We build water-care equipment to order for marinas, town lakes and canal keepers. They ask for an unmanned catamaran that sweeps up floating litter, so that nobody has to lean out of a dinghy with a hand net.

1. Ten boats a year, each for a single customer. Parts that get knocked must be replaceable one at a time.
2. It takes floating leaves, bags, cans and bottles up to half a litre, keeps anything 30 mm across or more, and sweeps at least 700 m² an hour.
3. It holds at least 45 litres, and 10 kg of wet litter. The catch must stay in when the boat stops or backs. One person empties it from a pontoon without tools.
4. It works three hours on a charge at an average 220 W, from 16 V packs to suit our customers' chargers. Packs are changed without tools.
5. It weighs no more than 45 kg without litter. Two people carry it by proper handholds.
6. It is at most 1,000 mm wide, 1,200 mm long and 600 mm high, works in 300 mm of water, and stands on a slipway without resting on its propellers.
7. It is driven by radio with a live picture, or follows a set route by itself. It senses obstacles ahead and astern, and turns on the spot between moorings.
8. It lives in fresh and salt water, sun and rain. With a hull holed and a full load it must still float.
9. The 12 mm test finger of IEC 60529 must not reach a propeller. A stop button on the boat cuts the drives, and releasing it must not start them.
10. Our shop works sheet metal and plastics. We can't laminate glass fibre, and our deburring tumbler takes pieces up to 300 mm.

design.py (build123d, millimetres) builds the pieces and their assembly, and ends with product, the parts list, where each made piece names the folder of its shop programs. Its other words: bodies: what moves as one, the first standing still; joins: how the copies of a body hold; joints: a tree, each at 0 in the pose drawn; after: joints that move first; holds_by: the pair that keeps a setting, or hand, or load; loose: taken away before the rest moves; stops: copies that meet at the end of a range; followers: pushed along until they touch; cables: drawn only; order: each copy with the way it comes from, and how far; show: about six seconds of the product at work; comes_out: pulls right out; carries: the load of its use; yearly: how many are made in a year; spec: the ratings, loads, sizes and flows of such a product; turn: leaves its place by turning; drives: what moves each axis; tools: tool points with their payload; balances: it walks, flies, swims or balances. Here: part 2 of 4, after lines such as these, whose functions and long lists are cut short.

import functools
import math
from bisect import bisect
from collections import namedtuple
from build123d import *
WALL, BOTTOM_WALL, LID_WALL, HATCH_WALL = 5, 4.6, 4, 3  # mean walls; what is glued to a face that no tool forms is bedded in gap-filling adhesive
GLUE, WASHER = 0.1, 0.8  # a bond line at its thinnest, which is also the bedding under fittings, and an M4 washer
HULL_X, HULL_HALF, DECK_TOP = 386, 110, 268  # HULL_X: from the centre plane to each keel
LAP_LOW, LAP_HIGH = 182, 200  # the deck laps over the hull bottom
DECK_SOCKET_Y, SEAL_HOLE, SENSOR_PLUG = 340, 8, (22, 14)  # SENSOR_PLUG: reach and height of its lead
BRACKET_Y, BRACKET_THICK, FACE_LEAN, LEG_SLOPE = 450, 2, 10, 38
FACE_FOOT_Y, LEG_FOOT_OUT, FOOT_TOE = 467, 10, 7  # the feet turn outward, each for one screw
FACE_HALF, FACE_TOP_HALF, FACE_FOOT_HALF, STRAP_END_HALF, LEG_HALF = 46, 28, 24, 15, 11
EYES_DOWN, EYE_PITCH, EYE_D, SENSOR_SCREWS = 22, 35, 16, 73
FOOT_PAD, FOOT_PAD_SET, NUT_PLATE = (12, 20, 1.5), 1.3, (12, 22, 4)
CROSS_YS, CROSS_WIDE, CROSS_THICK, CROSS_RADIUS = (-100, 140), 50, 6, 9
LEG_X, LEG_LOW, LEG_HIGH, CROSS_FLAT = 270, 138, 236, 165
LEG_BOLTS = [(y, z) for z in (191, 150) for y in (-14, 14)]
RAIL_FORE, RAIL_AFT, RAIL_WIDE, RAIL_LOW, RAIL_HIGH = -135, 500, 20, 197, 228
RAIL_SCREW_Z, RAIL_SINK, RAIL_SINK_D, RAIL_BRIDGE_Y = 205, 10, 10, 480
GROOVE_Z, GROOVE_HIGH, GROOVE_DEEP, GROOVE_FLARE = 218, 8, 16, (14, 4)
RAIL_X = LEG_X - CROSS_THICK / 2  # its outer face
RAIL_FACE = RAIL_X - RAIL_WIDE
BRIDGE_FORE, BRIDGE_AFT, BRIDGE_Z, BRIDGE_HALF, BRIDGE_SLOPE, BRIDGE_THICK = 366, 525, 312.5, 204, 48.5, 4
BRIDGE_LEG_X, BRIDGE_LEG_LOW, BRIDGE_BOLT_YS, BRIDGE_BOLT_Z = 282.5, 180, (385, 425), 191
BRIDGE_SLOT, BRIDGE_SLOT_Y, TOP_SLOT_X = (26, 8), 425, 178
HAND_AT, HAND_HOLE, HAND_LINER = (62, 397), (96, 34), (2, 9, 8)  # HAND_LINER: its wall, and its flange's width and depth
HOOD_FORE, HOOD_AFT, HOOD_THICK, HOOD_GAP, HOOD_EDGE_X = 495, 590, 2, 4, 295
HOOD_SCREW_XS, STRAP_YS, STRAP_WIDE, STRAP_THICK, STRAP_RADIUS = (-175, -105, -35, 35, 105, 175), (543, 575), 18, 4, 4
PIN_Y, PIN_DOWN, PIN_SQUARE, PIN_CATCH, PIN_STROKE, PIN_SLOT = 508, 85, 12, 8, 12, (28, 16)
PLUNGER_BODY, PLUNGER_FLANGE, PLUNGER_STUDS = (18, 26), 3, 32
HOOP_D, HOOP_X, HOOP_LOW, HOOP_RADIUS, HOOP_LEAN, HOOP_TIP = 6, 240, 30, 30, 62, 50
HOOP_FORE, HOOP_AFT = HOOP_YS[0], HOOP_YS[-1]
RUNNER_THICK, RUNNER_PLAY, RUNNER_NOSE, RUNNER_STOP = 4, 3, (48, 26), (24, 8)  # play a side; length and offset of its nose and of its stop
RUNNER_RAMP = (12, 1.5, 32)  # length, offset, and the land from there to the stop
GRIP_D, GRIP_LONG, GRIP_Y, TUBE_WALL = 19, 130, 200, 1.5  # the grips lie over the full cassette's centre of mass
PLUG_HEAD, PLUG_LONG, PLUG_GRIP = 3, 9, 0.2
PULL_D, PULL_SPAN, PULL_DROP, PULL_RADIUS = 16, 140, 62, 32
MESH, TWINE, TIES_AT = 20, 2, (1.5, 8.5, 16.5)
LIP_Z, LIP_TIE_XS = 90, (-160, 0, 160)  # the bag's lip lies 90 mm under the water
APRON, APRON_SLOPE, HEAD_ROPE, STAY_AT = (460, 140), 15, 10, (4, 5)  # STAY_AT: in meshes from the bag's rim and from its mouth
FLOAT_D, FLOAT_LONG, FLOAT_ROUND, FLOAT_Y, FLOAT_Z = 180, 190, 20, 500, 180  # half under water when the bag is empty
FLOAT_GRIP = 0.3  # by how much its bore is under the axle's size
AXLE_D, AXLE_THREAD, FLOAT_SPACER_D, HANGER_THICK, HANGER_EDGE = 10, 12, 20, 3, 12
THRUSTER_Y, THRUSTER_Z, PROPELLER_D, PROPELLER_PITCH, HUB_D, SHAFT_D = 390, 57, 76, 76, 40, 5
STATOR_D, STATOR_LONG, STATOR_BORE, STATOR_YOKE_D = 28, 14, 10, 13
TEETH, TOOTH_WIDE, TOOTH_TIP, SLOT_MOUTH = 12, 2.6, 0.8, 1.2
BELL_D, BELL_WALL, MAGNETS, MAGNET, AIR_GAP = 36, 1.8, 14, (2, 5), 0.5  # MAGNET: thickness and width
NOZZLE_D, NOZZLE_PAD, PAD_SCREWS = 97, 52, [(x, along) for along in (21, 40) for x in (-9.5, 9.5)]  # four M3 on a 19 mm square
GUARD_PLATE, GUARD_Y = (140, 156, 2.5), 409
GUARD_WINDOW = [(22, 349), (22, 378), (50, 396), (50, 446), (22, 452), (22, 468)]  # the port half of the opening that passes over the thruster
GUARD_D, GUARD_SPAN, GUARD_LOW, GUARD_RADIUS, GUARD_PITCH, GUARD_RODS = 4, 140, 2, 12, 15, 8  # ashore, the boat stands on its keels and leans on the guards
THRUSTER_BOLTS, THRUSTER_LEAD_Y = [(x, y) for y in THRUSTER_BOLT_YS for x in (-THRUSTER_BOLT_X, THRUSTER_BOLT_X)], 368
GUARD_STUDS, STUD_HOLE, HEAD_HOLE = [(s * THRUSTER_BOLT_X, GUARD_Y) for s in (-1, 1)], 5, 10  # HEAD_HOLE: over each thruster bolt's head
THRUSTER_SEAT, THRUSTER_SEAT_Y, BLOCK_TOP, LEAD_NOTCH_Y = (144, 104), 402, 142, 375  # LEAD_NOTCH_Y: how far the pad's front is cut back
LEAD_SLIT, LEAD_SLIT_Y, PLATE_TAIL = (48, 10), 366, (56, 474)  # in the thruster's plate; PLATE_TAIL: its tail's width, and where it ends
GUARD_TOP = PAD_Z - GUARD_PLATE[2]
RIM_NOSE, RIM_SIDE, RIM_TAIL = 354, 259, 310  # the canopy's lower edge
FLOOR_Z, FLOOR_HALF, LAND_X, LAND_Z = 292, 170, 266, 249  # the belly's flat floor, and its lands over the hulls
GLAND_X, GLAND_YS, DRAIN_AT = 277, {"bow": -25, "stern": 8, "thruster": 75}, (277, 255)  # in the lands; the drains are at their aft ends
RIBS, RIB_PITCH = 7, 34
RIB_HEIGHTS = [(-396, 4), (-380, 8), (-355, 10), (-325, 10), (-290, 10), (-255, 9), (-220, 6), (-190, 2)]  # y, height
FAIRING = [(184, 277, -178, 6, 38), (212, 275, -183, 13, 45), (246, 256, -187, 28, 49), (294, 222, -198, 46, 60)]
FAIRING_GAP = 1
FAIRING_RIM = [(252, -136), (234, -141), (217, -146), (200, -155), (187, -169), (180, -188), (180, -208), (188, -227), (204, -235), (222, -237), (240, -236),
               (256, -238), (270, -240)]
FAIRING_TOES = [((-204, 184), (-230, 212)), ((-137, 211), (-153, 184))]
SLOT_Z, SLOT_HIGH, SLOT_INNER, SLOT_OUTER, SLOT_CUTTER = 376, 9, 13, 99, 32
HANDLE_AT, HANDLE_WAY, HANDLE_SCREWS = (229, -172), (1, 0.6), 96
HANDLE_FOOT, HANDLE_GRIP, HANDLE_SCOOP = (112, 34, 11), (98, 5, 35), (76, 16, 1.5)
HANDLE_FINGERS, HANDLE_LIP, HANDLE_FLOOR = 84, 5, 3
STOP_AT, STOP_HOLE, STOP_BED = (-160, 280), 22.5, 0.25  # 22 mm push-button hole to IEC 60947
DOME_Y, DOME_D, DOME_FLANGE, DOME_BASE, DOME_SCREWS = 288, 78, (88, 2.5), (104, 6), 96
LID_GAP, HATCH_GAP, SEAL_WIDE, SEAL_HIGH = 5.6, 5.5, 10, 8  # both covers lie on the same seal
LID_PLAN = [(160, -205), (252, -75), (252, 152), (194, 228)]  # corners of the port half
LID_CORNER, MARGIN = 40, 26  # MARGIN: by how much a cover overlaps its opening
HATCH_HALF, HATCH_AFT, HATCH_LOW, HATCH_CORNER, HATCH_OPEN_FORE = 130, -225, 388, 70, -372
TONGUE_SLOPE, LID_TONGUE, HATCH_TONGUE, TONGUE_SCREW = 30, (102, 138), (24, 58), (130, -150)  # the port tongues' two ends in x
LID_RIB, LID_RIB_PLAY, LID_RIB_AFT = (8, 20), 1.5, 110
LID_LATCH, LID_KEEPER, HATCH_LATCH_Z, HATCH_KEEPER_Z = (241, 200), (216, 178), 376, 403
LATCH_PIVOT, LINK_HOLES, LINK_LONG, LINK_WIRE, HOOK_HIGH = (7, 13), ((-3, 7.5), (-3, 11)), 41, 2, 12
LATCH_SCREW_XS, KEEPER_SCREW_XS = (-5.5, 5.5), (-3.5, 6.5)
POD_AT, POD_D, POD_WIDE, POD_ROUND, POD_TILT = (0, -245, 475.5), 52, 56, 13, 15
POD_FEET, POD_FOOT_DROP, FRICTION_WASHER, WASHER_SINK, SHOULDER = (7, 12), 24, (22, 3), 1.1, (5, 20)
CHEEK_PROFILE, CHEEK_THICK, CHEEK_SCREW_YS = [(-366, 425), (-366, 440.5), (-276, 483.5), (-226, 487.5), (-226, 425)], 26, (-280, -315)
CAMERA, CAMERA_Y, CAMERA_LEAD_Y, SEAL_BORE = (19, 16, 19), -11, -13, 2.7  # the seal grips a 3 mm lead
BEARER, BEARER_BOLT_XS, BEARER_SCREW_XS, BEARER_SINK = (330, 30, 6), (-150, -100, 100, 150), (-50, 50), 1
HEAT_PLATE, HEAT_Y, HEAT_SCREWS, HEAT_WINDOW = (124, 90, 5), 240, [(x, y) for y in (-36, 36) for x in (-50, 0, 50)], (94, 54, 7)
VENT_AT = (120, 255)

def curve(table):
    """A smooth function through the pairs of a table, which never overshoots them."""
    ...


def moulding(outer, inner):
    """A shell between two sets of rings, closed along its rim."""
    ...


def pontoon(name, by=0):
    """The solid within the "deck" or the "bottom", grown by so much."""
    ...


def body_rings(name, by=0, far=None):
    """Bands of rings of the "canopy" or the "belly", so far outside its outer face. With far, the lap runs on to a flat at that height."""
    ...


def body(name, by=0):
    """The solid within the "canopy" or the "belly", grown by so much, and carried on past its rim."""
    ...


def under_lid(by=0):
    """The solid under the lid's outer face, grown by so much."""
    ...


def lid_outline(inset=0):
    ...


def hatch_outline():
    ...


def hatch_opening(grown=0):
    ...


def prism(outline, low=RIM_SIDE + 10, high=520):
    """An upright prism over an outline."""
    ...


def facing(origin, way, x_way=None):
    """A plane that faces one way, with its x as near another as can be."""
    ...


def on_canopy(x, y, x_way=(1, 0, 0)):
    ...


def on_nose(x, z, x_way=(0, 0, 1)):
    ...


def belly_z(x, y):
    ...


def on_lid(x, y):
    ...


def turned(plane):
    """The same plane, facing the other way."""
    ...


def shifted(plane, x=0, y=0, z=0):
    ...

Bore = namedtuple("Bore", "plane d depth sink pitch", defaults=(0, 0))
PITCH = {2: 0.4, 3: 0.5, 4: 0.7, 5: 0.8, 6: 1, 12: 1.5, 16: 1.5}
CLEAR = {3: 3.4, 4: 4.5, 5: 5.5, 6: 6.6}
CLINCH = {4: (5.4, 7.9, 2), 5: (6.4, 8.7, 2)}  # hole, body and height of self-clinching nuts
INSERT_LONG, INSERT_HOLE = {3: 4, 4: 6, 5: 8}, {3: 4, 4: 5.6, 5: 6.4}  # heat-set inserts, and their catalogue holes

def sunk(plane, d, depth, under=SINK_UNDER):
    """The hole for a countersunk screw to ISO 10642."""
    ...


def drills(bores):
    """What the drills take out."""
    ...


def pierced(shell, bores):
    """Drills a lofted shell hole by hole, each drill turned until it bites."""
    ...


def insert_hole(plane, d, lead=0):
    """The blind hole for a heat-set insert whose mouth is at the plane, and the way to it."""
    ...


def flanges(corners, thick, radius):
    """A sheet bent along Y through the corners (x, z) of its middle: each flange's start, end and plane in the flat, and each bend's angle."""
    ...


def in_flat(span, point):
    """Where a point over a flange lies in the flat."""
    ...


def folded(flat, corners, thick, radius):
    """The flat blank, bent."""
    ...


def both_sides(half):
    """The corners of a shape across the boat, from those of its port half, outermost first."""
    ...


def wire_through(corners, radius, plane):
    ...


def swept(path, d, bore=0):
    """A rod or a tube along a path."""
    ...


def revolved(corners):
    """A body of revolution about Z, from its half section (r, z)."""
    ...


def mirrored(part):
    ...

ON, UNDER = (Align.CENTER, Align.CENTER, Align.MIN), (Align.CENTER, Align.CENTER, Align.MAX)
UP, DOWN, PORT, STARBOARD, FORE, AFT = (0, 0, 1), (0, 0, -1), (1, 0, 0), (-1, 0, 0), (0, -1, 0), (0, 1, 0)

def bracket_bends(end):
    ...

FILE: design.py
def bracket_flat(end):
    spans = flanges(*bracket_bends(end))[0]
    (_, heel, _), (low, high, _), (front, back, _), (knee, ankle, _), (_, toe, _) = spans
    eyes = high - EYES_DOWN
    half = [(0, FACE_FOOT_HALF), (low + 3, FACE_FOOT_HALF), (eyes - 12, FACE_HALF - 4), (eyes, FACE_HALF + 1), (eyes + 12, FACE_HALF - 4),
            (high - 1, FACE_TOP_HALF), (front + 1, FACE_TOP_HALF),
            (back - 1, STRAP_END_HALF), (knee + 1, STRAP_END_HALF), (ankle - 1, LEG_HALF), (toe, LEG_HALF)]
    with BuildSketch() as flat:
        Polygon(*[(x, -y) for x, y in half], *half[::-1], align=None)
        fillet([v for v in flat.vertices() if abs(v.Y) > FACE_HALF - 5], 14)
        fillet([v for v in flat.vertices() if not 0.1 < v.X < toe - 0.1], 4)
        with Locations((eyes, 0)):
            with GridLocations(0, EYE_PITCH, 1, 2):
                Circle(EYE_D / 2, mode=Mode.SUBTRACT)
            with GridLocations(0, SENSOR_SCREWS, 1, 2):
                Circle(CLEAR[3] / 2, mode=Mode.SUBTRACT)
        with Locations((FOOT_TOE, 0)):
            Circle(CLEAR[4] / 2, mode=Mode.SUBTRACT)
        with Locations((toe - FOOT_TOE, 0)):
            SlotOverall(CLEAR[4] + 2, CLEAR[4], mode=Mode.SUBTRACT)  # takes up the scatter of the bends
    return flat.sketch


def make_bow_bracket():
    with BuildPart() as bracket:
        add(folded(bracket_flat("bow"), *bracket_bends("bow")))
    return bracket.part


def make_stern_bracket():
    with BuildPart() as bracket:
        add(folded(bracket_flat("stern"), *bracket_bends("stern")))
    return bracket.part


def foot_pad_flat():
    with BuildSketch() as flat:
        RectangleRounded(*FOOT_PAD[:2], 3)
        Circle(2, mode=Mode.SUBTRACT)
    return flat.sketch


def make_foot_pad():
    with BuildPart() as pad:
        extrude(foot_pad_flat(), FOOT_PAD[2])
    return pad.part


SENSOR_EAR, SENSOR_DEEP = 3, 15


def make_range_sensor():
    """Potted ultrasonic module, 84.6 x 29; its ears lie against z = 0, and its eyes look along +z."""
    with BuildPart() as sensor:
        with BuildSketch():
            SlotOverall(84.6, 12, rotation=90)
            with GridLocations(0, SENSOR_SCREWS, 1, 2):
                Circle(1.6, mode=Mode.SUBTRACT)
        extrude(amount=-SENSOR_EAR)
        with BuildSketch():
            RectangleRounded(29, 63, 12)
        extrude(amount=-SENSOR_DEEP)
        with GridLocations(0, EYE_PITCH, 1, 2):
            Cylinder(EYE_D / 2 - 0.2, BRACKET_THICK + 0.5, align=ON)
    return sensor.part


def make_sensor_socket():
    """Bought M8 panel socket, screwed into the deck from outside by an M12 x 1.5 thread; z = 0 is its shoulder."""
    with BuildPart() as socket:
        with BuildSketch():
            RegularPolygon(7.5, 6, major_radius=False)
        extrude(amount=2)
        Cylinder(4, 8, align=ON)
        Cylinder(6, WALL, align=UNDER)
    return socket.part


def make_sensor_plug():
    """The angled M8 plug on a sensor's lead, drawn on its socket; the lead leaves along +x."""
    reach, high = SENSOR_PLUG
    with BuildPart() as plug:
        add(revolved([(4, 2), (5, 2), (5, 10), (4.5, 10), (4.5, high + 3), (3, high + 4.5), (0, high + 4.5), (0, 8), (4, 8)]))
        with Locations(facing((0, 0, high), PORT)):
            Cone(4, 3, reach, align=ON)
    return plug.part


# ---- Cross members, bridge and rails

CROSS_BENDS = (both_sides([(LEG_X, LEG_LOW), (LEG_X, LEG_HIGH), (CROSS_FLAT, FLOOR_Z - CROSS_THICK / 2)]), CROSS_THICK, CROSS_RADIUS)
CROSS_HOLES = [*(Bore(facing((x, 0, FLOOR_Z), UP), 6, CROSS_THICK + 3, 0, PITCH[6]) for x in BEARER_BOLT_XS),
               *(Bore(facing((s * (RAIL_X + CROSS_THICK), 0, RAIL_SCREW_Z), (s, 0, 0)), 5, CROSS_THICK + 3, 0, PITCH[5]) for s in (1, -1))]


def cross_member_flat():
    spans = flanges(*CROSS_BENDS)[0]
    with BuildSketch() as flat:
        RectangleRounded(spans[-1][1], CROSS_WIDE, 5, align=(Align.MIN, Align.CENTER))
        with Locations(*[in_flat(spans[k], (s * LEG_X, y, z)) for k, s in ((0, -1), (-1, 1)) for y, z in LEG_BOLTS]):
            Circle(CLEAR[6] / 2, mode=Mode.SUBTRACT)
    return flat.sketch


def make_cross_member():
    with BuildPart() as member:
        add(folded(cross_member_flat(), *CROSS_BENDS))
        add(drills(CROSS_HOLES), mode=Mode.SUBTRACT)
    return member.part


def over_bridge(out, edge_x):
    """The port half of a line that lies so far outside the bridge's middle, from x = edge_x up to the top's corner."""
    slope = math.radians(BRIDGE_SLOPE)
    x, z = BRIDGE_HALF + out * math.tan(slope / 2), BRIDGE_Z + out
    return [(edge_x, z - (edge_x - x) * math.tan(slope)), (x, z)]


BRIDGE_BENDS = (both_sides([(BRIDGE_LEG_X, BRIDGE_LEG_LOW), *over_bridge(0, BRIDGE_LEG_X)]), BRIDGE_THICK, 6)
BRIDGE_TOP = BRIDGE_Z + BRIDGE_THICK / 2
HOOD_OUT = BRIDGE_THICK / 2 + HOOD_GAP + HOOD_THICK / 2
HOOD_BENDS = (both_sides(over_bridge(HOOD_OUT, HOOD_EDGE_X)), HOOD_THICK, 4)
HOOD_TOP = BRIDGE_Z + HOOD_OUT + HOOD_THICK / 2
PIN_SEAT = shifted(flanges(*HOOD_BENDS)[0][0][2], flanges(*HOOD_BENDS)[0][0][1] - PIN_DOWN, PIN_Y, HOOD_THICK)  # on the hood's starboard slope


def bridge_flat():
    spans = flanges(*BRIDGE_BENDS)[0]
    with BuildSketch() as flat:
        with Locations((0, BRIDGE_FORE)):
            RectangleRounded(spans[-1][1], BRIDGE_AFT - BRIDGE_FORE, 6, align=Align.MIN)
        for leg, slope, s in ((spans[0], spans[1], -1), (spans[4], spans[3], 1)):
            with Locations(*[in_flat(leg, (s * BRIDGE_LEG_X, y, BRIDGE_BOLT_Z)) for y in BRIDGE_BOLT_YS]):
                Circle(CLEAR[6] / 2, mode=Mode.SUBTRACT)
            with Locations(in_flat(leg, (s * BRIDGE_LEG_X, RAIL_BRIDGE_Y, RAIL_SCREW_Z))):
                Circle(CLINCH[5][0] / 2, mode=Mode.SUBTRACT)
            with Locations(*[(slope[0] + (slope[1] - slope[0]) * share, BRIDGE_SLOT_Y) for share in (0.22, 0.78)],
                           in_flat(spans[2], (s * TOP_SLOT_X, BRIDGE_SLOT_Y, BRIDGE_Z))):
                SlotOverall(*BRIDGE_SLOT, mode=Mode.SUBTRACT)
            with Locations(in_flat(spans[2], (s * HAND_AT[0], HAND_AT[1], BRIDGE_Z))):
                SlotOverall(*HAND_HOLE, mode=Mode.SUBTRACT)
        with Locations(in_flat(spans[1], PIN_SEAT.origin)):
            RectangleRounded(*PIN_SLOT, 1.5, mode=Mode.SUBTRACT)  # long enough for the cassette's play, with its tail lifted by the floats
    return flat.sketch


def make_bridge():
    with BuildPart() as bridge:
        add(folded(bridge_flat(), *BRIDGE_BENDS))
    return bridge.part


def make_hand_liner():
    """Lines a hand hole of the bridge from below. The boat is carried by these two and by the two handles, with its weight between them."""
    wall, wide, deep = HAND_LINER
    with BuildPart() as liner:
        with BuildSketch():
            SlotOverall(*(size + 2 * wide for size in HAND_HOLE))
        extrude(amount=-deep)
        with BuildSketch():
            SlotOverall(*(size - 0.6 for size in HAND_HOLE))
        extrude(amount=BRIDGE_THICK)
        with BuildSketch():
            SlotOverall(*(size - 2 * wall for size in HAND_HOLE))
        extrude(amount=deep, both=True, mode=Mode.SUBTRACT)
        fillet(liner.edges().group_by(Axis.Z)[0], 5)
    return liner.part


RAIL_SCREW_YS = (*CROSS_YS, RAIL_BRIDGE_Y)


@functools.cache
def make_port_rail():
    """Its groove flares aft, and is open forward, so that the runner pushes weed and grit out. Drawn with its grooved face at x = 0."""
    with BuildPart() as rail:
        with Locations((0, RAIL_FORE, RAIL_LOW)):
            Box(RAIL_WIDE, RAIL_AFT - RAIL_FORE, RAIL_HIGH - RAIL_LOW, align=Align.MIN)
        with BuildSketch(Plane.YZ):
            with Locations((RAIL_FORE, GROOVE_Z)):
                Rectangle(RAIL_AFT - RAIL_FORE, GROOVE_HIGH, align=(Align.MIN, Align.CENTER))
            with Locations((RAIL_AFT, GROOVE_Z)):
                Polygon(*[(-long, s * (GROOVE_HIGH / 2 + out)) for long, out,
                          s in ((GROOVE_FLARE[0], 0, 1), (GROOVE_FLARE[0], 0, -1), (0, GROOVE_FLARE[1], -1), (0, GROOVE_FLARE[1], 1))], align=None)
        extrude(amount=GROOVE_DEEP, mode=Mode.SUBTRACT)
        with Locations(*[facing((0, y, RAIL_SCREW_Z), STARBOARD) for y in RAIL_SCREW_YS]):
            CounterBoreHole(CLEAR[5] / 2, RAIL_SINK_D / 2, RAIL_SINK)
    return rail.part


def make_starboard_rail():
    return mirrored(make_port_rail())


SPACER = (24, 14, BRIDGE_LEG_X - BRIDGE_THICK / 2 - RAIL_X)


def make_rail_spacer():
    with BuildPart() as spacer:
        with BuildSketch():
            RectangleRounded(*SPACER[:2], 3)
            Circle(CLEAR[5] / 2, mode=Mode.SUBTRACT)
        extrude(amount=SPACER[2])
    return spacer.part


# ---- Cassette

LEAN = Vector(-math.sin(math.radians(HOOP_LEAN)), math.cos(math.radians(HOOP_LEAN)))  # the way the hoops' tips point
RUNNER_X, RUNNER_Z = RAIL_FACE + GROOVE_DEEP - RUNNER_PLAY, GROOVE_Z - GROOVE_HIGH / 2  # its outer edge, and its underside
STRINGER_LONG = HOOP_AFT - HOOP_FORE + HOOP_D
LIP_BAR_LONG, AXLE_LONG = 2 * HOOP_X + HOOP_D, 2 * HOOP_X + HOOP_D - 2 * HANGER_THICK


def hoop_corners(inside=0):
    """The corners of a hoop's middle line, or of a line so far inside it."""
    back = (HOOP_RADIUS - inside) * math.tan(math.radians(HOOP_LEAN / 2))
    shoulder = Vector(HOOP_X - inside, GROOVE_Z + back)
    tip = shoulder + LEAN * (back + HOOP_TIP)
    return both_sides([(tip.X, tip.Y), (shoulder.X, shoulder.Y), (HOOP_X - inside, HOOP_LOW + inside)])


TOP_ROD = Vector(hoop_corners()[-1]) + LEAN * (HOOP_D / 2)
END_BAR_LONG = 2 * TOP_ROD.X - HOOP_D


GRIP_DROP = (GRIP_D - HOOP_D) / 2  # its top is level with the stringer's
GRIP_AT = TOP_ROD - (math.sqrt(((GRIP_D + HOOP_D) / 2) ** 2 - GRIP_DROP ** 2), GRIP_DROP)


def bent_rod(corners, radius, d, bore=0):
    return swept(wire_through(corners, radius, Plane.XZ), d, bore)


def straight_rod(d, length):
    with BuildPart() as rod:
        Cylinder(d / 2, length, align=ON)
    return rod.part


def make_hoop():
    return bent_rod(hoop_corners(), HOOP_RADIUS, HOOP_D)


def runner_flat():
    """Its nose curves inward, to steer the cassette between the rails. A ramp centres it before hood and lock meet the bridge, and the shoulder stops on the rail."""
    inner, (nose, turn_in), (stop, out), (ramp, rise, land) = HOOP_X + HOOP_D / 2, RUNNER_NOSE, RUNNER_STOP, RUNNER_RAMP
    root, shoulder, end = HOOP_FORE - HOOP_D, RAIL_AFT + 0.2, STRAP_YS[-1] + STRAP_WIDE / 2 + 2
    with BuildSketch() as flat:
        Polygon((inner, end), (inner, root), (RUNNER_X - turn_in - 8, root - nose), (RUNNER_X - turn_in, root - nose), (RUNNER_X, root),
                (RUNNER_X, shoulder - land - ramp), (RUNNER_X + rise, shoulder - land), (RUNNER_X + rise, shoulder),
                (RUNNER_X + out, shoulder), (RUNNER_X + out, shoulder + stop), (RUNNER_X, shoulder + stop), (RUNNER_X, end), align=None)
        fillet([v for v in flat.vertices() if not shoulder - land - 2 * ramp < v.Y < shoulder + 1], 2)
    return flat.sketch


def make_runner():
    with BuildPart() as runner:
        extrude(runner_flat(), RUNNER_THICK, UP)
    return runner.part


def make_stringer():
    return straight_rod(HOOP_D, STRINGER_LONG)


def make_end_bar():
    """Closes the aft hoop across its tips, over the bag's end wall. Ahead of it the bag is open up to the tunnel's roof."""
    return straight_rod(HOOP_D, END_BAR_LONG)


def make_lip_bar():
    """Ties the front hoop's legs under water, so that a load can't draw the runners inward, and carries the bag's lip."""
    return straight_rod(HOOP_D, LIP_BAR_LONG)


def make_float():
    """Bought foam float. The two carry the cassette's tail, at home and as it is drawn out, and take up the catch that packs aft."""
    with BuildPart() as buoy:
        Cylinder(FLOAT_D / 2, FLOAT_LONG, align=ON)
        fillet(buoy.edges().filter_by(GeomType.CIRCLE), FLOAT_ROUND)
        Hole((AXLE_D - FLOAT_GRIP) / 2)
    return buoy.part


AXLE_HOLES = [Bore(facing((0, 0, z), way), 5, AXLE_THREAD, 0, PITCH[5]) for z, way in ((0, DOWN), (AXLE_LONG, UP))]


def make_float_axle():
    with BuildPart() as axle:
        Cylinder(AXLE_D / 2, AXLE_LONG, align=ON)
        add(drills([*AXLE_HOLES, *(Bore(hole.plane, hole.d - hole.pitch, hole.depth + 2 * hole.pitch) for hole in AXLE_HOLES)]), mode=Mode.SUBTRACT)
    return axle.part


def make_float_spacer():
    """Keeps the floats apart, for the water to leave the bag and for the hand on the pull handle."""
    with BuildPart() as spacer:
        Cylinder(FLOAT_SPACER_D / 2, AXLE_LONG - 2 * FLOAT_LONG)
        Hole(AXLE_D / 2 + 0.2)
    return spacer.part


def float_hanger_flat():
    """Its x runs aft, and its y up. It is welded along the runner's inner edge and down the aft hoop."""
    fore, low = HOOP_AFT + HOOP_D / 2, FLOAT_Z - HANGER_EDGE
    with BuildSketch() as flat:
        with Locations((fore, low)):
            RectangleRounded(FLOAT_Y + HANGER_EDGE - fore, GROOVE_Z - low, 3, align=Align.MIN)
        with Locations((FLOAT_Y, FLOAT_Z)):
            Circle(CLEAR[5] / 2, mode=Mode.SUBTRACT)
    return flat.sketch


def make_float_hanger():
    with BuildPart() as hanger:
        extrude(float_hanger_flat(), HANGER_THICK)
    return hanger.part


def make_carrying_grip():
    with BuildPart() as grip:
        Cylinder(GRIP_D / 2, GRIP_LONG, align=ON)
        Hole(GRIP_D / 2 - TUBE_WALL)
    return grip.part


def make_grip_plug():
    """Bought plug for a grip's end. Its ribs are drawn as one"""
    r, bore = GRIP_D / 2, GRIP_D / 2 - TUBE_WALL
    with BuildPart() as plug:
        add(revolved([(0, PLUG_HEAD), (r - 2, PLUG_HEAD), (r, 1), (r, 0), (bore + PLUG_GRIP, 0), (bore + PLUG_GRIP, 2 - PLUG_LONG), (bore - 1, -PLUG_LONG),
                      (bore - 2, -PLUG_LONG), (bore - 2, 0), (0, 0)]))
    return plug.part


PULL_CORNERS = both_sides([(PULL_SPAN / 2, 0), (PULL_SPAN / 2, -PULL_DROP)])


def make_pull_handle():
    return bent_rod(PULL_CORNERS, PULL_RADIUS, PULL_D, PULL_D - 2 * TUBE_WALL)


STRAP_X = RUNNER_X + STRAP_THICK / 2
STRAP_BENDS = (both_sides([(STRAP_X, GROOVE_Z - 10), *over_bridge(HOOD_OUT - (HOOD_THICK + STRAP_THICK) / 2, STRAP_X)]), STRAP_THICK, STRAP_RADIUS)
STRAP_HOLES = [Bore(facing((x, 0, HOOD_TOP - HOOD_THICK), UP), 4, STRAP_THICK + 3, 0, PITCH[4]) for x in HOOD_SCREW_XS]


def hood_strap_flat():
    with BuildSketch() as flat:
        RectangleRounded(flanges(*STRAP_BENDS)[0][-1][1], STRAP_WIDE, 3, align=(Align.MIN, Align.CENTER))
    return flat.sketch


def make_hood_strap():
    with BuildPart() as strap:
        add(folded(hood_strap_flat(), *STRAP_BENDS))
        add(drills(STRAP_HOLES), mode=Mode.SUBTRACT)
    return strap.part


def hood_flat():
    spans = flanges(*HOOD_BENDS)[0]
    with BuildSketch() as flat:
        with Locations((0, HOOD_FORE)):
            RectangleRounded(spans[-1][1], HOOD_AFT - HOOD_FORE, 5, align=Align.MIN)
        with Locations(*[in_flat(spans[1], (x, y, HOOD_TOP)) for y in STRAP_YS for x in HOOD_SCREW_XS]):
            Circle(CLEAR[4] / 2, mode=Mode.SUBTRACT)
        with Locations(in_flat(spans[0], PIN_SEAT.origin)):
            RectangleRounded(PIN_SQUARE + 2, PIN_SQUARE + 2, 1, mode=Mode.SUBTRACT)
            with GridLocations(PLUNGER_STUDS, 0, 2, 1):
                Circle(2, mode=Mode.SUBTRACT)
    return flat.sketch


def make_hood():
    with BuildPart() as hood:
        add(folded(hood_flat(), *HOOD_BENDS))
    return hood.part


NET_INSIDE = (HOOP_D + TWINE) / 2
NET_PATH = wire_through(hoop_corners(NET_INSIDE), HOOP_RADIUS - NET_INSIDE, Plane.XZ)
NET_MESHES = round(NET_PATH.length / MESH)


def on_net(k):
    """The plane across the net's section at its k-th lengthwise strand; its x points aft, and its y inward."""
    share = (TWINE + (NET_PATH.length - 2 * TWINE) * k / NET_MESHES) / NET_PATH.length
    return Plane(NET_PATH @ share, AFT, NET_PATH % share)


def make_net_tie():
    """A cable tie round a hoop and a strand of the net, drawn about the strand."""
    with BuildPart() as tie:
        with BuildSketch():
            with Locations((0, 1.1 - NET_INSIDE)):
                SlotCenterToCenter(2.2, HOOP_D + 2, rotation=90)
                SlotCenterToCenter(2.2, HOOP_D, rotation=90, mode=Mode.SUBTRACT)
        extrude(amount=1.8, both=True)
    return tie.part


LIP_Y, STRAND = HOOP_FORE - HOOP_D / 2 + TWINE / 2, 0.8 * TWINE  # LIP_Y: the rope along the lip bar


def strand(start, end, thick=STRAND):
    return Solid.extrude(Face.make_rect(thick, thick, facing(start, Vector(end) - Vector(start))), Vector(end) - Vector(start))


def net_wall(y, top):
    """A wall of mesh across the bag, from its floor up to a height."""
    with BuildSketch(Plane.XZ.offset(-y - 0.3 * TWINE)) as wall:
        with Locations(*[(0, top - 1 - k * MESH) for k in range(int((top - HOOP_LOW) / MESH) + 1)]):
            Rectangle(2 * HOOP_X, STRAND)
        with Locations((0, top / 2)), GridLocations(MESH, 0, APRON[0] // MESH + 1, 1):
            Rectangle(STRAND, top - 1)
        add(Plane.XZ.to_local_coords(Face(Wire([*NET_PATH.edges(), Edge.make_line(NET_PATH @ 1, NET_PATH @ 0)]))), mode=Mode.INTERSECT)
    return Solid.extrude(wall.sketch.face(), (0, -0.6 * TWINE, 0))


def net_apron():
    """Sewn to the lip. It streams aft under way, as drawn. When the boat stops or backs, or the cassette is drawn, its head rope floats up, and shuts the
    mouth behind the catch; two stays keep it from turning inside out."""
    (wide, long), plane = APRON, Plane((0, LIP_Y, LIP_Z), PORT, Vector(UP).rotate(Axis.X, APRON_SLOPE))
    with BuildSketch() as mesh:
        with Locations((0, long / 2)), GridLocations(MESH, 0, wide // MESH + 1, 1):
            Rectangle(0.7 * TWINE, long)
        with Locations(*[(0, y) for y in range(MESH, long, MESH)]):
            Rectangle(wide, STRAND)
    head, knot = plane.from_local_coords((wide / 2, long, 0)), on_net(NET_MESHES - STAY_AT[0]).origin + (0, HOOP_FORE + STAY_AT[1] * MESH, 0)
    stay = strand(head, knot, 0.6 * TWINE)
    return [plane.offset(-0.3 * TWINE) * Solid.extrude(mesh.sketch.face(), (0, 0, 0.6 * TWINE)), stay, stay.mirror(Plane.YZ),
            Solid.make_cylinder(HEAD_ROPE / 2, wide + 2 * TWINE, facing(head + (TWINE, 0, 0), STARBOARD))]


def make_net():
    """A sewn net bag that lies inside the hoops. It is open above, and ahead over a lip and an apron."""
    path, side = NET_PATH, HOOP_X - NET_INSIDE
    round_strand = Solid.sweep(Face.make_rect(TWINE, TWINE, Plane(path @ 0, AFT, path % 0)), path)
    strands = [Pos(0, y, 0) * round_strand for y in range(HOOP_FORE, HOOP_AFT + 1, MESH)]
    for k in range(NET_MESHES + 1):
        strands.append(Solid.extrude(Face.make_rect(STRAND, STRAND, facing(on_net(k).origin + (0, HOOP_FORE, 0), AFT, on_net(k).z_dir)),
                                     (0, HOOP_AFT - HOOP_FORE, 0)))
    lip = [net_wall(LIP_Y + 0.3 * TWINE, LIP_Z + 1), strand((-side, LIP_Y, LIP_Z), (side, LIP_Y, LIP_Z), TWINE)]
    with BuildPart() as net:
        add(strands[0].fuse(*strands[1:], net_wall(HOOP_AFT, (path @ 0).Z), *lip, *net_apron()), clean=False)
    return net.part


def make_plunger_body():
    """Bought spring latch with a square bolt; z = 0 is the underside of its flange."""
    wide, high = PLUNGER_BODY
    with BuildPart() as case:
        with BuildSketch():
            SlotCenterToCenter(PLUNGER_STUDS, 14)
            with GridLocations(PLUNGER_STUDS, 0, 2, 1):
                Circle(CLEAR[4] / 2, mode=Mode.SUBTRACT)
        extrude(amount=PLUNGER_FLANGE)
        with BuildSketch():
            RectangleRounded(wide, wide, 3)
        extrude(amount=high)
        Box(PIN_SQUARE + 0.2, PIN_SQUARE + 0.2, high - 3, align=ON, mode=Mode.SUBTRACT)
        Hole(2.55)
    return case.part


def make_plunger_pin():
    """Its bevel faces forward: it rides up the bridge's aft edge as the cassette is pushed home, and drops into its slot."""
    tip, half, high = -HOOD_THICK - HOOD_GAP - PIN_CATCH, PIN_SQUARE / 2, PLUNGER_BODY[1]
    top = high - 3 - PIN_STROKE
    with BuildPart() as pin:
        with BuildSketch(Plane.YZ):
            Polygon((half - 1, tip), (half, tip), (half, top), (-half, top), (-half, tip + PIN_SQUARE - 1), align=None)
        extrude(amount=half, both=True)
        add(revolved([(0, top), (2.5, top), (2.5, high), (4.5, high), (4.5, high + 5), (9, high + 8), (9, high + 11), (0, high + 12)]))
    return pin.part


# ---- Thruster: a bought unit, drawn along +z, which points aft; its pad faces +y

ARM_Z, ARM_TIP, NOSE_SCREWS, BUSH_SEATS = 13, 44, 28, (7, 28)
STATOR_Z = BUSH_SEATS[1] - STATOR_LONG
ARMS = [facing(Vector(0, NOZZLE_D / 2 - 2, ARM_Z).rotate(Axis.Z, angle), Vector(0, 1, 0).rotate(Axis.Z, angle)) for angle in (45, 135, 225, 315)]

def make_nozzle():
    """The ring nozzle, with its pad, the pockets for the stator base's arms, and the tail cone on four vanes."""
    r, tip = NOZZLE_D / 2, PROPELLER_D / 2 + 1
    with BuildPart() as nozzle:
        with BuildSketch(Plane.XZ):
            with BuildLine():
                Spline((r - 2, 8), (tip + 2.5, 12), (tip, 22), (tip, 40), (tip + 1.5, 53))
                Polyline((tip + 1.5, 53), (tip + 3.5, 53), (r, 24), (r, 9.5), (r - 2, 8))
            make_face()
            with BuildLine():
                Spline((HUB_D / 2, 36.5), (HUB_D / 2 - 0.6, 50), (12, 66), (2, 75))
                Polyline((2, 75), (0, 75), (0, 58), (14, 50), (HUB_D / 2 - 3, 36.5), (HUB_D / 2, 36.5))
            make_face()
        revolve(axis=Axis.Z)
        with BuildSketch(Plane.XY.offset(41)):
            with PolarLocations((HUB_D / 2 + tip) / 2, 4):
                Rectangle(tip - HUB_D / 2 + 4, 2.5)
        extrude(amount=10)
        with BuildSketch(facing((0, NOZZLE_PAD, 30.5), AFT, PORT)):
            RectangleRounded(29, 31, 6)
        extrude(amount=-10)
        with Locations((0, 0, 6)), PolarLocations(ARM_TIP - 5, 4, 45):
            Box(10, 8.2, ARM_Z - 2.5, align=ON, mode=Mode.SUBTRACT)
        add(drills([*(Bore(facing((x, NOZZLE_PAD, along), AFT), 3, 8) for x, along in PAD_SCREWS),
                    *(bore for arm in ARMS for bore in (Bore(arm, 3.2, 5), Bore(arm.offset(2), 6, 2)))]), mode=Mode.SUBTRACT)
    return nozzle.part


NOSE_HOLES = [facing((s * NOSE_SCREWS / 2, 0, -16), DOWN) for s in (1, -1)]


def make_stator_base():
    """A hub on four arms, with the collar's recess ahead and the shaft's tube aft."""
    with BuildPart() as base:
        add(revolved([(7, 0), (HUB_D / 2, 0), (HUB_D / 2, 14), (BELL_D / 2 + AIR_GAP, 14), (BELL_D / 2 + AIR_GAP, 11), (STATOR_YOKE_D / 2, 11),
                      (STATOR_YOKE_D / 2, STATOR_Z), (STATOR_BORE / 2, STATOR_Z), (STATOR_BORE / 2, BUSH_SEATS[1]), (3.5, BUSH_SEATS[1]),
                      (3.5, BUSH_SEATS[0]), (7, BUSH_SEATS[0])]))
        with BuildSketch(Plane.XZ, mode=Mode.PRIVATE) as side:
            Polygon((HUB_D / 2 - 1, 0.5), (ARM_TIP - 5, 9), (ARM_TIP - 5, ARM_Z + 3.5), (HUB_D / 2 - 1, 12), align=None)
        with PolarLocations(0, 4, 45):
            add(Solid.extrude(Pos(0, -2, 0) * side.sketch.face(), (0, 4, 0)))
        with Locations((0, 0, ARM_Z)), PolarLocations(ARM_TIP - 2.5, 4, 45):
            Box(5, 8, 7)
        add(drills([*(Bore(arm, 3, 8.8) for arm in ARMS), *(Bore(hole.offset(-16), 3, 9.5) for hole in NOSE_HOLES)]), mode=Mode.SUBTRACT)
    return base.part


def make_nose_cone():
    """Closes the potted lead joints and the collar."""
    with BuildPart() as cone:
        with BuildSketch(Plane.XZ):
            with BuildLine():
                Spline((HUB_D / 2, -12), (16, -27), (0, -38), tangents=((0, -1), (-1, 0)))
                Polyline((0, -38), (0, -6), (9, -6), (9, 0), (HUB_D / 2, 0), (HUB_D / 2, -12))
            make_face()
        revolve(axis=Axis.Z)
        add(drills([*(Bore(hole, 3.2, 17) for hole in NOSE_HOLES), *(Bore(hole.offset(20), 6, 20) for hole in NOSE_HOLES)]), mode=Mode.SUBTRACT)
    return cone.part


def make_stator():
    """A stack of 0.35 mm laminations. Each tooth has 13 turns of 0.6 mm wire, in star. The potted winding isn't drawn"""
    with BuildPart() as stator:
        with BuildSketch(Plane.XY.offset(STATOR_Z)):
            Circle(STATOR_D / 2)
            Circle(STATOR_D / 2 - TOOTH_TIP, mode=Mode.SUBTRACT)
            with PolarLocations(STATOR_D / 2, TEETH):
                Rectangle(4 * TOOTH_TIP, SLOT_MOUTH, mode=Mode.SUBTRACT)
            with PolarLocations(0, TEETH, 180 / TEETH):
                Rectangle((STATOR_D - TOOTH_TIP) / 2, TOOTH_WIDE, align=(Align.MIN, Align.CENTER))
            Circle(STATOR_YOKE_D / 2)
            Circle(STATOR_BORE / 2, mode=Mode.SUBTRACT)
        extrude(amount=STATOR_LONG)
    return stator.part


def make_shaft_bush():
    with BuildPart() as bush:
        add(revolved([(SHAFT_D / 2 + 0.03, -5), (3.5, -5), (3.5, 0), (5, 0), (5, 1), (SHAFT_D / 2 + 0.03, 1)]))
    return bush.part


def make_shaft_collar():
    with BuildPart() as collar:
        add(revolved([(SHAFT_D / 2, 0), (5.5, 0), (5.5, 5.9), (SHAFT_D / 2, 5.9)]))
        with Locations((0, 0, 3)):
            Cylinder(1.5, 6.5, rotation=(0, 90, 0), align=ON)  # set screw
        Cylinder(SHAFT_D / 2, 20, mode=Mode.SUBTRACT)
    return collar.part


def make_rotor():
    """A ferritic bell, which is the yoke of its N42SH magnets and is epoxy-coated with them, on a 316 shaft. They are drawn as one"""
    outer, inner = BELL_D / 2, BELL_D / 2 - BELL_WALL
    with BuildPart() as rotor:
        add(revolved([(0, -1), (SHAFT_D / 2, -1), (SHAFT_D / 2, 29.1), (5, 29.1), (5, 30), (inner, 30), (inner, STATOR_Z), (outer, STATOR_Z), (outer, 33),
                      (0, 33)]))
        with Locations((0, 0, STATOR_Z)), PolarLocations((STATOR_D + MAGNET[0]) / 2 + AIR_GAP, MAGNETS):
            Box(*MAGNET, STATOR_LONG, align=ON)
    return rotor.part


def make_starboard_propeller():
    """Left-handed."""
    sections = []
    for r, chord, thick in ((15, 22, 3.5), (24, 28, 2.8), (32, 30, 2), (PROPELLER_D / 2 + 1, 24, 1.4)):
        angle = -math.atan(PROPELLER_PITCH / (2 * math.pi * r))
        sections.append(Wire([Edge.make_ellipse(chord / 2, thick / 2, Plane((r, 0, 25.5), (0, math.cos(angle), math.sin(angle)), PORT))]))
    with BuildPart() as screw:
        with Locations((0, 0, 14.6)):
            Cylinder(HUB_D / 2, 21, align=ON)
        with PolarLocations(0, 3):
            add(Solid.make_loft(sections))
        Cylinder(PROPELLER_D / 2, 60, align=ON, mode=Mode.INTERSECT)
        Cylinder(BELL_D / 2, 33, align=ON, mode=Mode.SUBTRACT)
    return screw.part


def make_port_propeller():
    return mirrored(make_starboard_propeller())


def thruster_plate_flat():
    with BuildSketch() as flat:
        with Locations((0, THRUSTER_SEAT_Y)):
            RectangleRounded(GUARD_PLATE[0], THRUSTER_SEAT[1], 12)
        with Locations((0, PLATE_TAIL[1])):
            RectangleRounded(PLATE_TAIL[0], 40, 5, align=(Align.CENTER, Align.MAX))  # covers the aft end of the guard's window
        with Locations((0, LEAD_SLIT_Y)):
            SlotOverall(*LEAD_SLIT, mode=Mode.SUBTRACT)  # the lead is threaded through, and leaves on either side
        for spots, d in ((THRUSTER_BOLTS, CLEAR[5]), (GUARD_STUDS, STUD_HOLE), ([(x, THRUSTER_Y + along) for x, along in PAD_SCREWS], CLEAR[3])):
            with Locations(*spots):
                Circle(d / 2, mode=Mode.SUBTRACT)
    return flat.sketch


def make_thruster_plate():
    with BuildPart() as plate:
        extrude(thruster_plate_flat(), GUARD_PLATE[2])
    return plate.part


# The guard is closed all round, with gaps under 12 mm. It hangs by two nuts on studs in the thruster's plate (the hard kind, for stainless sheet), and
# comes off downward over the thruster to clear the propeller. The hull's sealed bolts stay as they are; their heads only locate it
GUARD_XS = [(k - (GUARD_RODS - 1) / 2) * GUARD_PITCH for k in range(GUARD_RODS)]
GUARD_BAR_YS = [GUARD_Y + GUARD_SPAN * ((k + 1) / (GUARD_RODS + 1) - 0.5) for k in range(GUARD_RODS)]
GUARD_BAR_LONG = GUARD_TOP - GUARD_PLATE[2] - GUARD_LOW - GUARD_D / 2
GUARD_CORNERS = both_sides([(GUARD_SPAN / 2, GUARD_TOP), (GUARD_SPAN / 2, GUARD_LOW)])


def guard_plate_flat():
    with BuildSketch(mode=Mode.PRIVATE) as window:
        Polygon(*GUARD_WINDOW, *[(-x, y) for x, y in GUARD_WINDOW[::-1]], align=None)
        fillet(window.vertices(), 3)
    with BuildSketch() as flat:
        with Locations((0, GUARD_Y)):
            RectangleRounded(*GUARD_PLATE[:2], 12)
        add(window.sketch, mode=Mode.SUBTRACT)
        for spots, d in ((THRUSTER_BOLTS, HEAD_HOLE), (GUARD_STUDS, CLEAR[5]),
                         ([(x, GUARD_Y + s * GUARD_SPAN / 2) for x in GUARD_XS for s in (1, -1)], GUARD_D + 0.2)):
            with Locations(*spots):
                Circle(d / 2, mode=Mode.SUBTRACT)
    return flat.sketch


def make_guard_plate():
    with BuildPart() as plate:
        extrude(guard_plate_flat(), GUARD_PLATE[2])
    return plate.part


def make_guard_rod():
    return bent_rod(GUARD_CORNERS, GUARD_RADIUS, GUARD_D)


def make_guard_bar():
    return straight_rod(GUARD_D, GUARD_BAR_LONG)


# ---- Centre body. Its pieces are drawn in place, unless they say otherwise

HATCH_OUT = HATCH_GAP + HATCH_WALL  # the hatch's outer face, over the canopy's
Latch = namedtuple("Latch", "base keeper link")


def latch_seats(name):
    """The planes of a latch's base, on the canopy, of its keeper, on the cover, and of the link between them. Their x points to the cover."""
    s, (along, up), share = -1 if name == "starboard" else 1, LINK_HOLES[name == "hatch"], 1
    base = (on_nose(0, HATCH_LATCH_Z) if name == "hatch" else on_canopy(s * LID_LATCH[0], LID_LATCH[1])).offset(GLUE / 2)
    for _ in range(12):
        if name == "hatch":
            keeper = on_nose(0, HATCH_LATCH_Z + (HATCH_KEEPER_Z - HATCH_LATCH_Z) * share).offset(HATCH_OUT + GLUE / 2)
        else:
            keeper = on_lid(*(way * (a + (b - a) * share) for way, a, b in zip((s, 1), LID_LATCH, LID_KEEPER))).offset(GLUE / 2)
        base = facing(base.origin, base.z_dir, keeper.offset(HOOK_HIGH).origin - base.origin)
        hole = shifted(base, along, 0, up).origin
        reach = keeper.offset(HOOK_HIGH).origin - hole
        share *= LINK_LONG / reach.length
    return Latch(base, facing(keeper.origin, keeper.z_dir, base.y_dir.cross(keeper.z_dir)), Plane(hole, reach, reach.cross(base.y_dir)))


def from_inside(plane, wall, xs):
    """The countersunk holes for the M3 screws of a fitting that stands on a wall."""
    return [sunk(turned(shifted(plane, x, 0, -wall - GLUE / 2)), 3, wall + 3) for x in xs]


LATCHES = {name: latch_seats(name) for name in ("port", "starboard", "hatch")}
LATCH_HOLES = {name: from_inside(latch.base, WALL, LATCH_SCREW_XS) for name, latch in LATCHES.items()}
KEEPER_HOLES = {name: from_inside(latch.keeper, HATCH_WALL if name == "hatch" else LID_WALL, KEEPER_SCREW_XS) for name, latch in LATCHES.items()}
HANDLE_SEATS = [on_canopy(s * HANDLE_AT[0], HANDLE_AT[1], (s * HANDLE_WAY[0], HANDLE_WAY[1], 0)) for s in (1, -1)]
HANDLE_HOLES = [Bore(shifted(plane, s * HANDLE_SCREWS / 2), CLEAR[5], 18) for plane in HANDLE_SEATS for s in (1, -1)]
DOME_SEAT, STOP_SEAT = on_canopy(0, DOME_Y), on_canopy(*STOP_AT)
CANOPY_HOLES = [*(hole for holes in LATCH_HOLES.values() for hole in holes), *HANDLE_HOLES, Bore(STOP_SEAT, STOP_HOLE, WALL + 3), Bore(DOME_SEAT, 6, WALL + 3)]
SLOT_ENDS = [on_nose(x, SLOT_Z).origin for x in (SLOT_INNER, SLOT_OUTER)]
SLOT_FRAME = facing((SLOT_ENDS[0] + SLOT_ENDS[1]) / 2, UP, SLOT_ENDS[1] - SLOT_ENDS[0])  # on the port slot's chord; its y points inboard
SLOT_LONG = (SLOT_ENDS[1] - SLOT_ENDS[0]).length
SLOT_TRAVEL, SLOT_STAND_OFF = SLOT_LONG - SLOT_CUTTER + 3, 7  # a disc cutter leaves the slots' ends


def make_canopy():
    with BuildSketch(SLOT_FRAME.offset(-SLOT_HIGH / 2)) as slot:
        with Locations((0, -SLOT_STAND_OFF)):
            SlotCenterToCenter(SLOT_TRAVEL, SLOT_CUTTER)
    slot = Solid.extrude(slot.face().moved(SLOT_FRAME.offset(-SLOT_HIGH / 2).location), (0, 0, SLOT_HIGH))
    with BuildPart() as canopy:
        add(moulding(body_rings("canopy"), body_rings("canopy", -WALL)))
        add([prism(lid_outline(MARGIN)), prism(hatch_opening(), HATCH_LOW)], mode=Mode.SUBTRACT, clean=False)
        add([slot, slot.mirror(Plane.YZ)], mode=Mode.SUBTRACT, clean=False)
        add(drills(CANOPY_HOLES), mode=Mode.SUBTRACT, clean=False)
    return canopy.part


GLAND_SPOTS = [(GLAND_X, y) for y in GLAND_YS.values()]
BELLY_HOLES = [*(Bore(facing((x, y, FLOOR_Z), DOWN), CLEAR[6], WALL + 3) for y in CROSS_YS for x in BEARER_BOLT_XS),
               *(Bore(facing((x, HEAT_Y + y, FLOOR_Z), DOWN), CLEAR[4], WALL + 3) for x, y in HEAT_SCREWS),
               Bore(facing((*VENT_AT, FLOOR_Z), DOWN), 12, WALL + 4, 0, PITCH[12]),
               *(Bore(facing((s * x, y, LAND_Z), DOWN), 12, WALL + 4, 0, PITCH[12]) for s in (1, -1) for x, y in (DRAIN_AT, *GLAND_SPOTS))]


def heat_window():
    with BuildSketch() as window:
        with Locations((0, HEAT_Y)):
            RectangleRounded(*HEAT_WINDOW)
    return window.sketch


def make_belly():
    with BuildPart() as belly:
        add(moulding(body_rings("belly"), body_rings("belly", -WALL)))
        add([prism(heat_window()), *drills(BELLY_HOLES)], mode=Mode.SUBTRACT, clean=False)
    return belly.part


def make_rib_plate():
    """The row of round ribs in the roof of the mouth."""
    xs, sections = [(k - RIBS / 2) * RIB_PITCH for k in range(RIBS + 1)], []
    height = curve(RIB_HEIGHTS)
    for k in range(12):
        y = RIB_HEIGHTS[0][0] + (RIB_HEIGHTS[-1][0] - RIB_HEIGHTS[0][0]) * k / 11
        under = lambda x, drop: Vector(x, y, belly_z(abs(x), y) - 2.2 - drop)
        ribs = [Edge.make_three_point_arc(under(a, 0), under((a + b) / 2, height(y)), under(b, 0)) for a, b in zip(xs, xs[1:])]
        corners = [ribs[-1] @ 1, (xs[-1], y, RIM_NOSE + 6), (xs[0], y, RIM_NOSE + 6), ribs[0] @ 0]
        sections.append(Wire([*ribs, *(Edge.make_line(a, b) for a, b in zip(corners, corners[1:]))]))
    with BuildPart() as plate:
        add(Solid.make_loft(sections))
        add(body("belly", GLUE), mode=Mode.SUBTRACT)
    return plate.part


@functools.cache
def make_port_fairing():
    """Carries the arch of the mouth on down to the hull's waterline. It is glued to the belly alone, so that a hull comes off by its bolts."""
    with BuildSketch() as outline:
        with BuildLine():
            Spline(*FAIRING_RIM)
            Polyline(FAIRING_RIM[-1], (HULL_X, FAIRING_RIM[-1][1]), (HULL_X, FAIRING_RIM[0][1]), FAIRING_RIM[0])
        make_face()
    with BuildPart() as fairing:
        for z, x, y, across, along in FAIRING:
            with BuildSketch(Plane.XY.offset(z)):
                with Locations((x, y)):
                    Ellipse(across, along)
        loft()
        add(body("belly", GLUE), mode=Mode.SUBTRACT)
        add(Pos(HULL_X, 0, 0) * pontoon("deck", FAIRING_GAP), mode=Mode.SUBTRACT)
        add(prism(outline.sketch, LAP_LOW), mode=Mode.INTERSECT)
        for start, end in FAIRING_TOES:
            split(bisect_by=facing((0, *start), (Vector(0, *end) - Vector(0, *start)).cross(Vector(PORT))))
    return fairing.part


def make_starboard_fairing():
    return mirrored(make_port_fairing())


WINDOW_BACK = WALL + 5


@functools.cache
def make_port_window():
    """Fills a nose slot from inside, on a flange."""
    with BuildPart(mode=Mode.PRIVATE) as pane:
        with Locations(shifted(SLOT_FRAME, 0, WINDOW_BACK)):
            Box(SLOT_LONG - 10, 20, SLOT_HIGH - 0.4, align=(Align.CENTER, Align.MAX, Align.CENTER))
        add(body("canopy", -GLUE), mode=Mode.INTERSECT)
    with BuildPart() as window:
        with Locations(shifted(SLOT_FRAME, 0, WINDOW_BACK)):
            Box(SLOT_LONG + 3, 20, SLOT_HIGH + 7, align=(Align.CENTER, Align.MAX, Align.CENTER))
        add(body("canopy", -WALL - GLUE), mode=Mode.INTERSECT)
        add(pane.part)
    return window.part


def make_starboard_window():
    return mirrored(make_port_window())


INSERT_SEAT, BACKING_SEAT = 1.5, 15  # under the handle's plane
HANDLE_INSERTS = [shifted(turned(HANDLE_SEATS[0]), s * HANDLE_SCREWS / 2, 0, INSERT_SEAT) for s in (1, -1)]


@functools.cache
def make_port_handle():
    """A hooded pull on a foot: four fingers go in from behind, under a roof with a return lip, and the thumb lies in the scoop."""
    plane, (_, wide, foot), (long, thick, high) = HANDLE_SEATS[0], HANDLE_FOOT, HANDLE_GRIP
    across, front, back = Plane(plane.origin, plane.y_dir, plane.x_dir), 1 - wide / 2, wide / 2 - 1
    roof, lip = high - thick, high - thick - HANDLE_LIP
    with BuildPart() as handle:
        with BuildSketch(plane.offset(foot)):
            RectangleRounded(*HANDLE_FOOT[:2], 5)
        extrude(amount=-2 * foot)
        with BuildSketch(across) as side:
            Polygon((front + 2, foot), (back, foot), (back, high), (front, high), (front, foot + 6), (front + 2, foot + 3), align=None)
            fillet(side.vertices().group_by(Axis.Y)[-1], 4)
        extrude(amount=long / 2, both=True)
        with BuildSketch(across) as pocket:
            Polygon((front + thick + 2, HANDLE_FLOOR), (wide, HANDLE_FLOOR), (wide, lip + 2), (back, lip + 2), (back - 2, lip), (back - thick, lip),
                    (back - thick, roof), (front + thick, roof), (front + thick, foot + 8), (front + thick + 2, foot + 5), align=None)
            fillet(pocket.vertices().group_by(Axis.Y)[-1], 2)
        extrude(amount=HANDLE_FINGERS / 2, both=True, mode=Mode.SUBTRACT)
        with BuildSketch(facing(shifted(plane, 0, front, high).origin, plane.y_dir, plane.x_dir)):
            RectangleRounded(HANDLE_SCOOP[0], 2 * HANDLE_SCOOP[1], 14)
        extrude(amount=HANDLE_SCOOP[2], mode=Mode.SUBTRACT)
        add(body("canopy", GLUE), mode=Mode.SUBTRACT)
        add([cut for plane in HANDLE_INSERTS for cut in insert_hole(plane, 5, 3)], mode=Mode.SUBTRACT)
    return handle.part


def make_starboard_handle():
    return mirrored(make_port_handle())


@functools.cache
def make_port_backing():
    """Spreads a handle's load over the canopy."""
    with BuildPart() as backing:
        with BuildSketch(HANDLE_SEATS[0].offset(-BACKING_SEAT)):
            RectangleRounded(*HANDLE_FOOT[:2], 8)
            with GridLocations(HANDLE_SCREWS, 0, 2, 1):
                Circle(CLEAR[5] / 2, mode=Mode.SUBTRACT)
        extrude(amount=BACKING_SEAT)
        add(body("canopy", -WALL - GLUE), mode=Mode.INTERSECT)
    return backing.part


def make_starboard_backing():
    return mirrored(make_port_backing())


DOME_DECK = DOME_SEAT.offset(DOME_BASE[1])
DOME_BOLTS = [shifted(DOME_DECK, DOME_SCREWS / 2 * math.cos(k * math.pi / 3), DOME_SCREWS / 2 * math.sin(k * math.pi / 3)) for k in range(6)]
DOME_RING, DOME_ORING, DOME_GROOVE, DOME_BASE_DEEP = 5, (78, 3), 2.25, 22


def make_dome_base():
    """The inserts' holes go right through, and the canopy closes them from below."""
    with BuildPart() as base:
        with BuildSketch(DOME_DECK):
            Circle(DOME_BASE[0] / 2)
            Circle(3, mode=Mode.SUBTRACT)
        extrude(amount=-DOME_BASE_DEEP)
        with BuildSketch(DOME_DECK):
            Circle(DOME_ORING[0] / 2 + DOME_ORING[1] + 0.8)
            Circle(DOME_ORING[0] / 2 - 0.2, mode=Mode.SUBTRACT)
        extrude(amount=-DOME_GROOVE, mode=Mode.SUBTRACT)
        add(drills(Bore(plane, INSERT_HOLE[3], DOME_BASE_DEEP + 1) for plane in DOME_BOLTS), mode=Mode.SUBTRACT)
        add(body("canopy", GLUE), mode=Mode.SUBTRACT)
    return base.part


def make_dome_ring():
    """Clamps the dome's flange on its O-ring. Drawn about its own axis."""
    outer = DOME_BASE[0] / 2
    with BuildPart() as ring:
        with BuildSketch(Plane.XZ):
            Polygon((DOME_FLANGE[0] / 2 + 0.3, 0), (outer, 0), (outer, DOME_RING - 0.8), (outer - 0.8, DOME_RING), (DOME_D / 2 + 0.5, DOME_RING),
                    (DOME_D / 2 + 0.5, DOME_FLANGE[1]),
                    (DOME_FLANGE[0] / 2 + 0.3, DOME_FLANGE[1]), align=None)
        revolve(axis=Axis.Z)
        with PolarLocations(DOME_SCREWS / 2, len(DOME_BOLTS)):
            Hole(CLEAR[3] / 2)
    return ring.part


def make_dome():
    with BuildPart() as glass:
        Sphere(DOME_D / 2)
        Cylinder(DOME_FLANGE[0] / 2, DOME_FLANGE[1], align=ON)
        Sphere(DOME_D / 2 - 2, mode=Mode.SUBTRACT)
        split(bisect_by=Plane.XY)
    return glass.part


def make_beacon():
    with BuildPart() as beacon:
        add(revolved([(0, 0), (31, 0), (31, 8), (27, 17), (19, 24), (8, 27), (0, 27)]))
    return beacon.part


# ---- Lid, hatch and camera

TONGUE_SEATS = [on_lid(s * TONGUE_SCREW[0], TONGUE_SCREW[1]) for s in (1, -1)]
TONGUE_HOLES = [sunk(plane, 3, LID_WALL + 3) for plane in TONGUE_SEATS]
TONGUE_INSERTS = [plane.offset(-LID_WALL - 0.4) for plane in TONGUE_SEATS]
LID_HOLES = [*KEEPER_HOLES["port"], *KEEPER_HOLES["starboard"], *TONGUE_HOLES]
CHEEK_X = POD_WIDE / 2 + 1
CHEEK_SEATS = [[on_canopy(s * (CHEEK_X + CHEEK_THICK / 2), y) for y in CHEEK_SCREW_YS] for s in (1, -1)]
CHEEK_HOLES = [sunk(turned(plane.offset(HATCH_GAP)), 3, HATCH_WALL + 3) for planes in CHEEK_SEATS for plane in planes]
CHEEK_INSERTS = [[turned(plane.offset(HATCH_OUT + 1)) for plane in planes] for planes in CHEEK_SEATS]
CAMERA_SEAL = on_canopy(0, POD_AT[1] + CAMERA_LEAD_Y).offset(HATCH_OUT)
HATCH_HOLES = [*KEEPER_HOLES["hatch"], *CHEEK_HOLES, Bore(CAMERA_SEAL, SEAL_HOLE, HATCH_WALL + 3)]
WASHER_SEAT_X = POD_WIDE / 2 - WASHER_SINK
PIVOT_SEAT_X = WASHER_SEAT_X + SHOULDER[1]


def make_lid():
    with BuildPart() as lid:
        add(under_lid() & prism(lid_outline()))
        add(under_lid(-LID_WALL), mode=Mode.SUBTRACT, clean=False)
        add(pierced(lid.part, LID_HOLES), mode=Mode.REPLACE, clean=False)
    return lid.part


def make_hatch():
    with BuildPart() as hatch:
        add(body("canopy", HATCH_OUT) & prism(hatch_outline(), HATCH_LOW))
        add(body("canopy", HATCH_GAP), mode=Mode.SUBTRACT, clean=False)
        add(drills(HATCH_HOLES), mode=Mode.SUBTRACT, clean=False)
    return hatch.part


def cover_seal(outline):
    """Self-adhesive hollow D-section round an opening. Drawn at its free height, and solid"""
    path, count = outline.wire(), 240
    seats = [on_canopy(*tuple(path @ (k / count))[:2], tuple(path % (k / count))) for k in range(count)]
    section = [(SEAL_WIDE / 2 * math.cos(k * math.pi / 8), GLUE / 2 + (SEAL_HIGH - GLUE / 2) * math.sin(k * math.pi / 8)) for k in range(9)]
    rings = [Wire([Edge.make_spline([plane.from_local_coords((0, y, z)) for plane in seats], periodic=True, parameters=list(range(count + 1)))])
             for y, z in section]
    with BuildPart() as seal:
        add(Solid(Shell([*Shell.make_loft(rings).faces(), *Shell.make_loft([rings[-1], rings[0]]).faces()])))
    return seal.part


def make_lid_seal():
    """Squeezed by 30%, with 75 N in all."""
    return cover_seal(lid_outline(MARGIN - 3 - SEAL_WIDE / 2))


def make_hatch_seal():
    """Squeezed by 31%, with 30 N in all."""
    return cover_seal(hatch_opening(3 + SEAL_WIDE / 2))


LID_EDGE_Y, HATCH_EDGE_Y = LID_PLAN[0][1] + MARGIN, HATCH_AFT - MARGIN  # the edges of the openings that the tongues hook under


def tongue_root(x, edge_y):
    """Where the lower edge of an opening bears on a tongue."""
    edge = on_canopy(x, edge_y)
    return Vector(x, edge_y, edge.origin.Z - WALL / edge.z_dir.Z - GLUE)


def tongue(xs, edge_y, way, long):
    """The wedge that hooks under an opening's edge, before it is fitted to its cover. way: 1 if the cover lies aft of that edge."""
    slope, (start, end) = math.tan(math.radians(TONGUE_SLOPE)), (tongue_root(x, edge_y) for x in xs)
    side = ((-13, -13 * slope), (-13, -13 * slope - 4), (8, -8), (long, -2), (long, long * slope))
    return Solid.extrude(Face(Wire.make_polygon([start + (0, way * y, up) for y, up in side])), end - start)


@functools.cache
def make_port_lid_tongue():
    """Hooks a forward corner of the lid down, and runs on aft as a rib that stiffens the lid's side and centres it in the opening."""
    with BuildSketch(mode=Mode.PRIVATE) as rib:
        add(lid_outline(MARGIN + LID_RIB_PLAY))
        add(lid_outline(MARGIN + LID_RIB_PLAY + LID_RIB[0]), mode=Mode.SUBTRACT)
        with Locations((LID_TONGUE[1] - 2, LID_RIB_AFT)):
            Rectangle(200, 400, align=(Align.MIN, Align.MAX), mode=Mode.INTERSECT)
    with BuildPart() as hook:
        add(prism(rib.sketch, RIM_SIDE + 60))
        add(Pos(0, 0, -LID_RIB[1]) * under_lid(-LID_WALL), mode=Mode.SUBTRACT)
        add(tongue(LID_TONGUE, LID_EDGE_Y, 1, 42))
        add(under_lid(-LID_WALL - GLUE), mode=Mode.INTERSECT)
        add(insert_hole(TONGUE_INSERTS[0], 3), mode=Mode.SUBTRACT)
    return hook.part


def make_starboard_lid_tongue():
    return mirrored(make_port_lid_tongue())
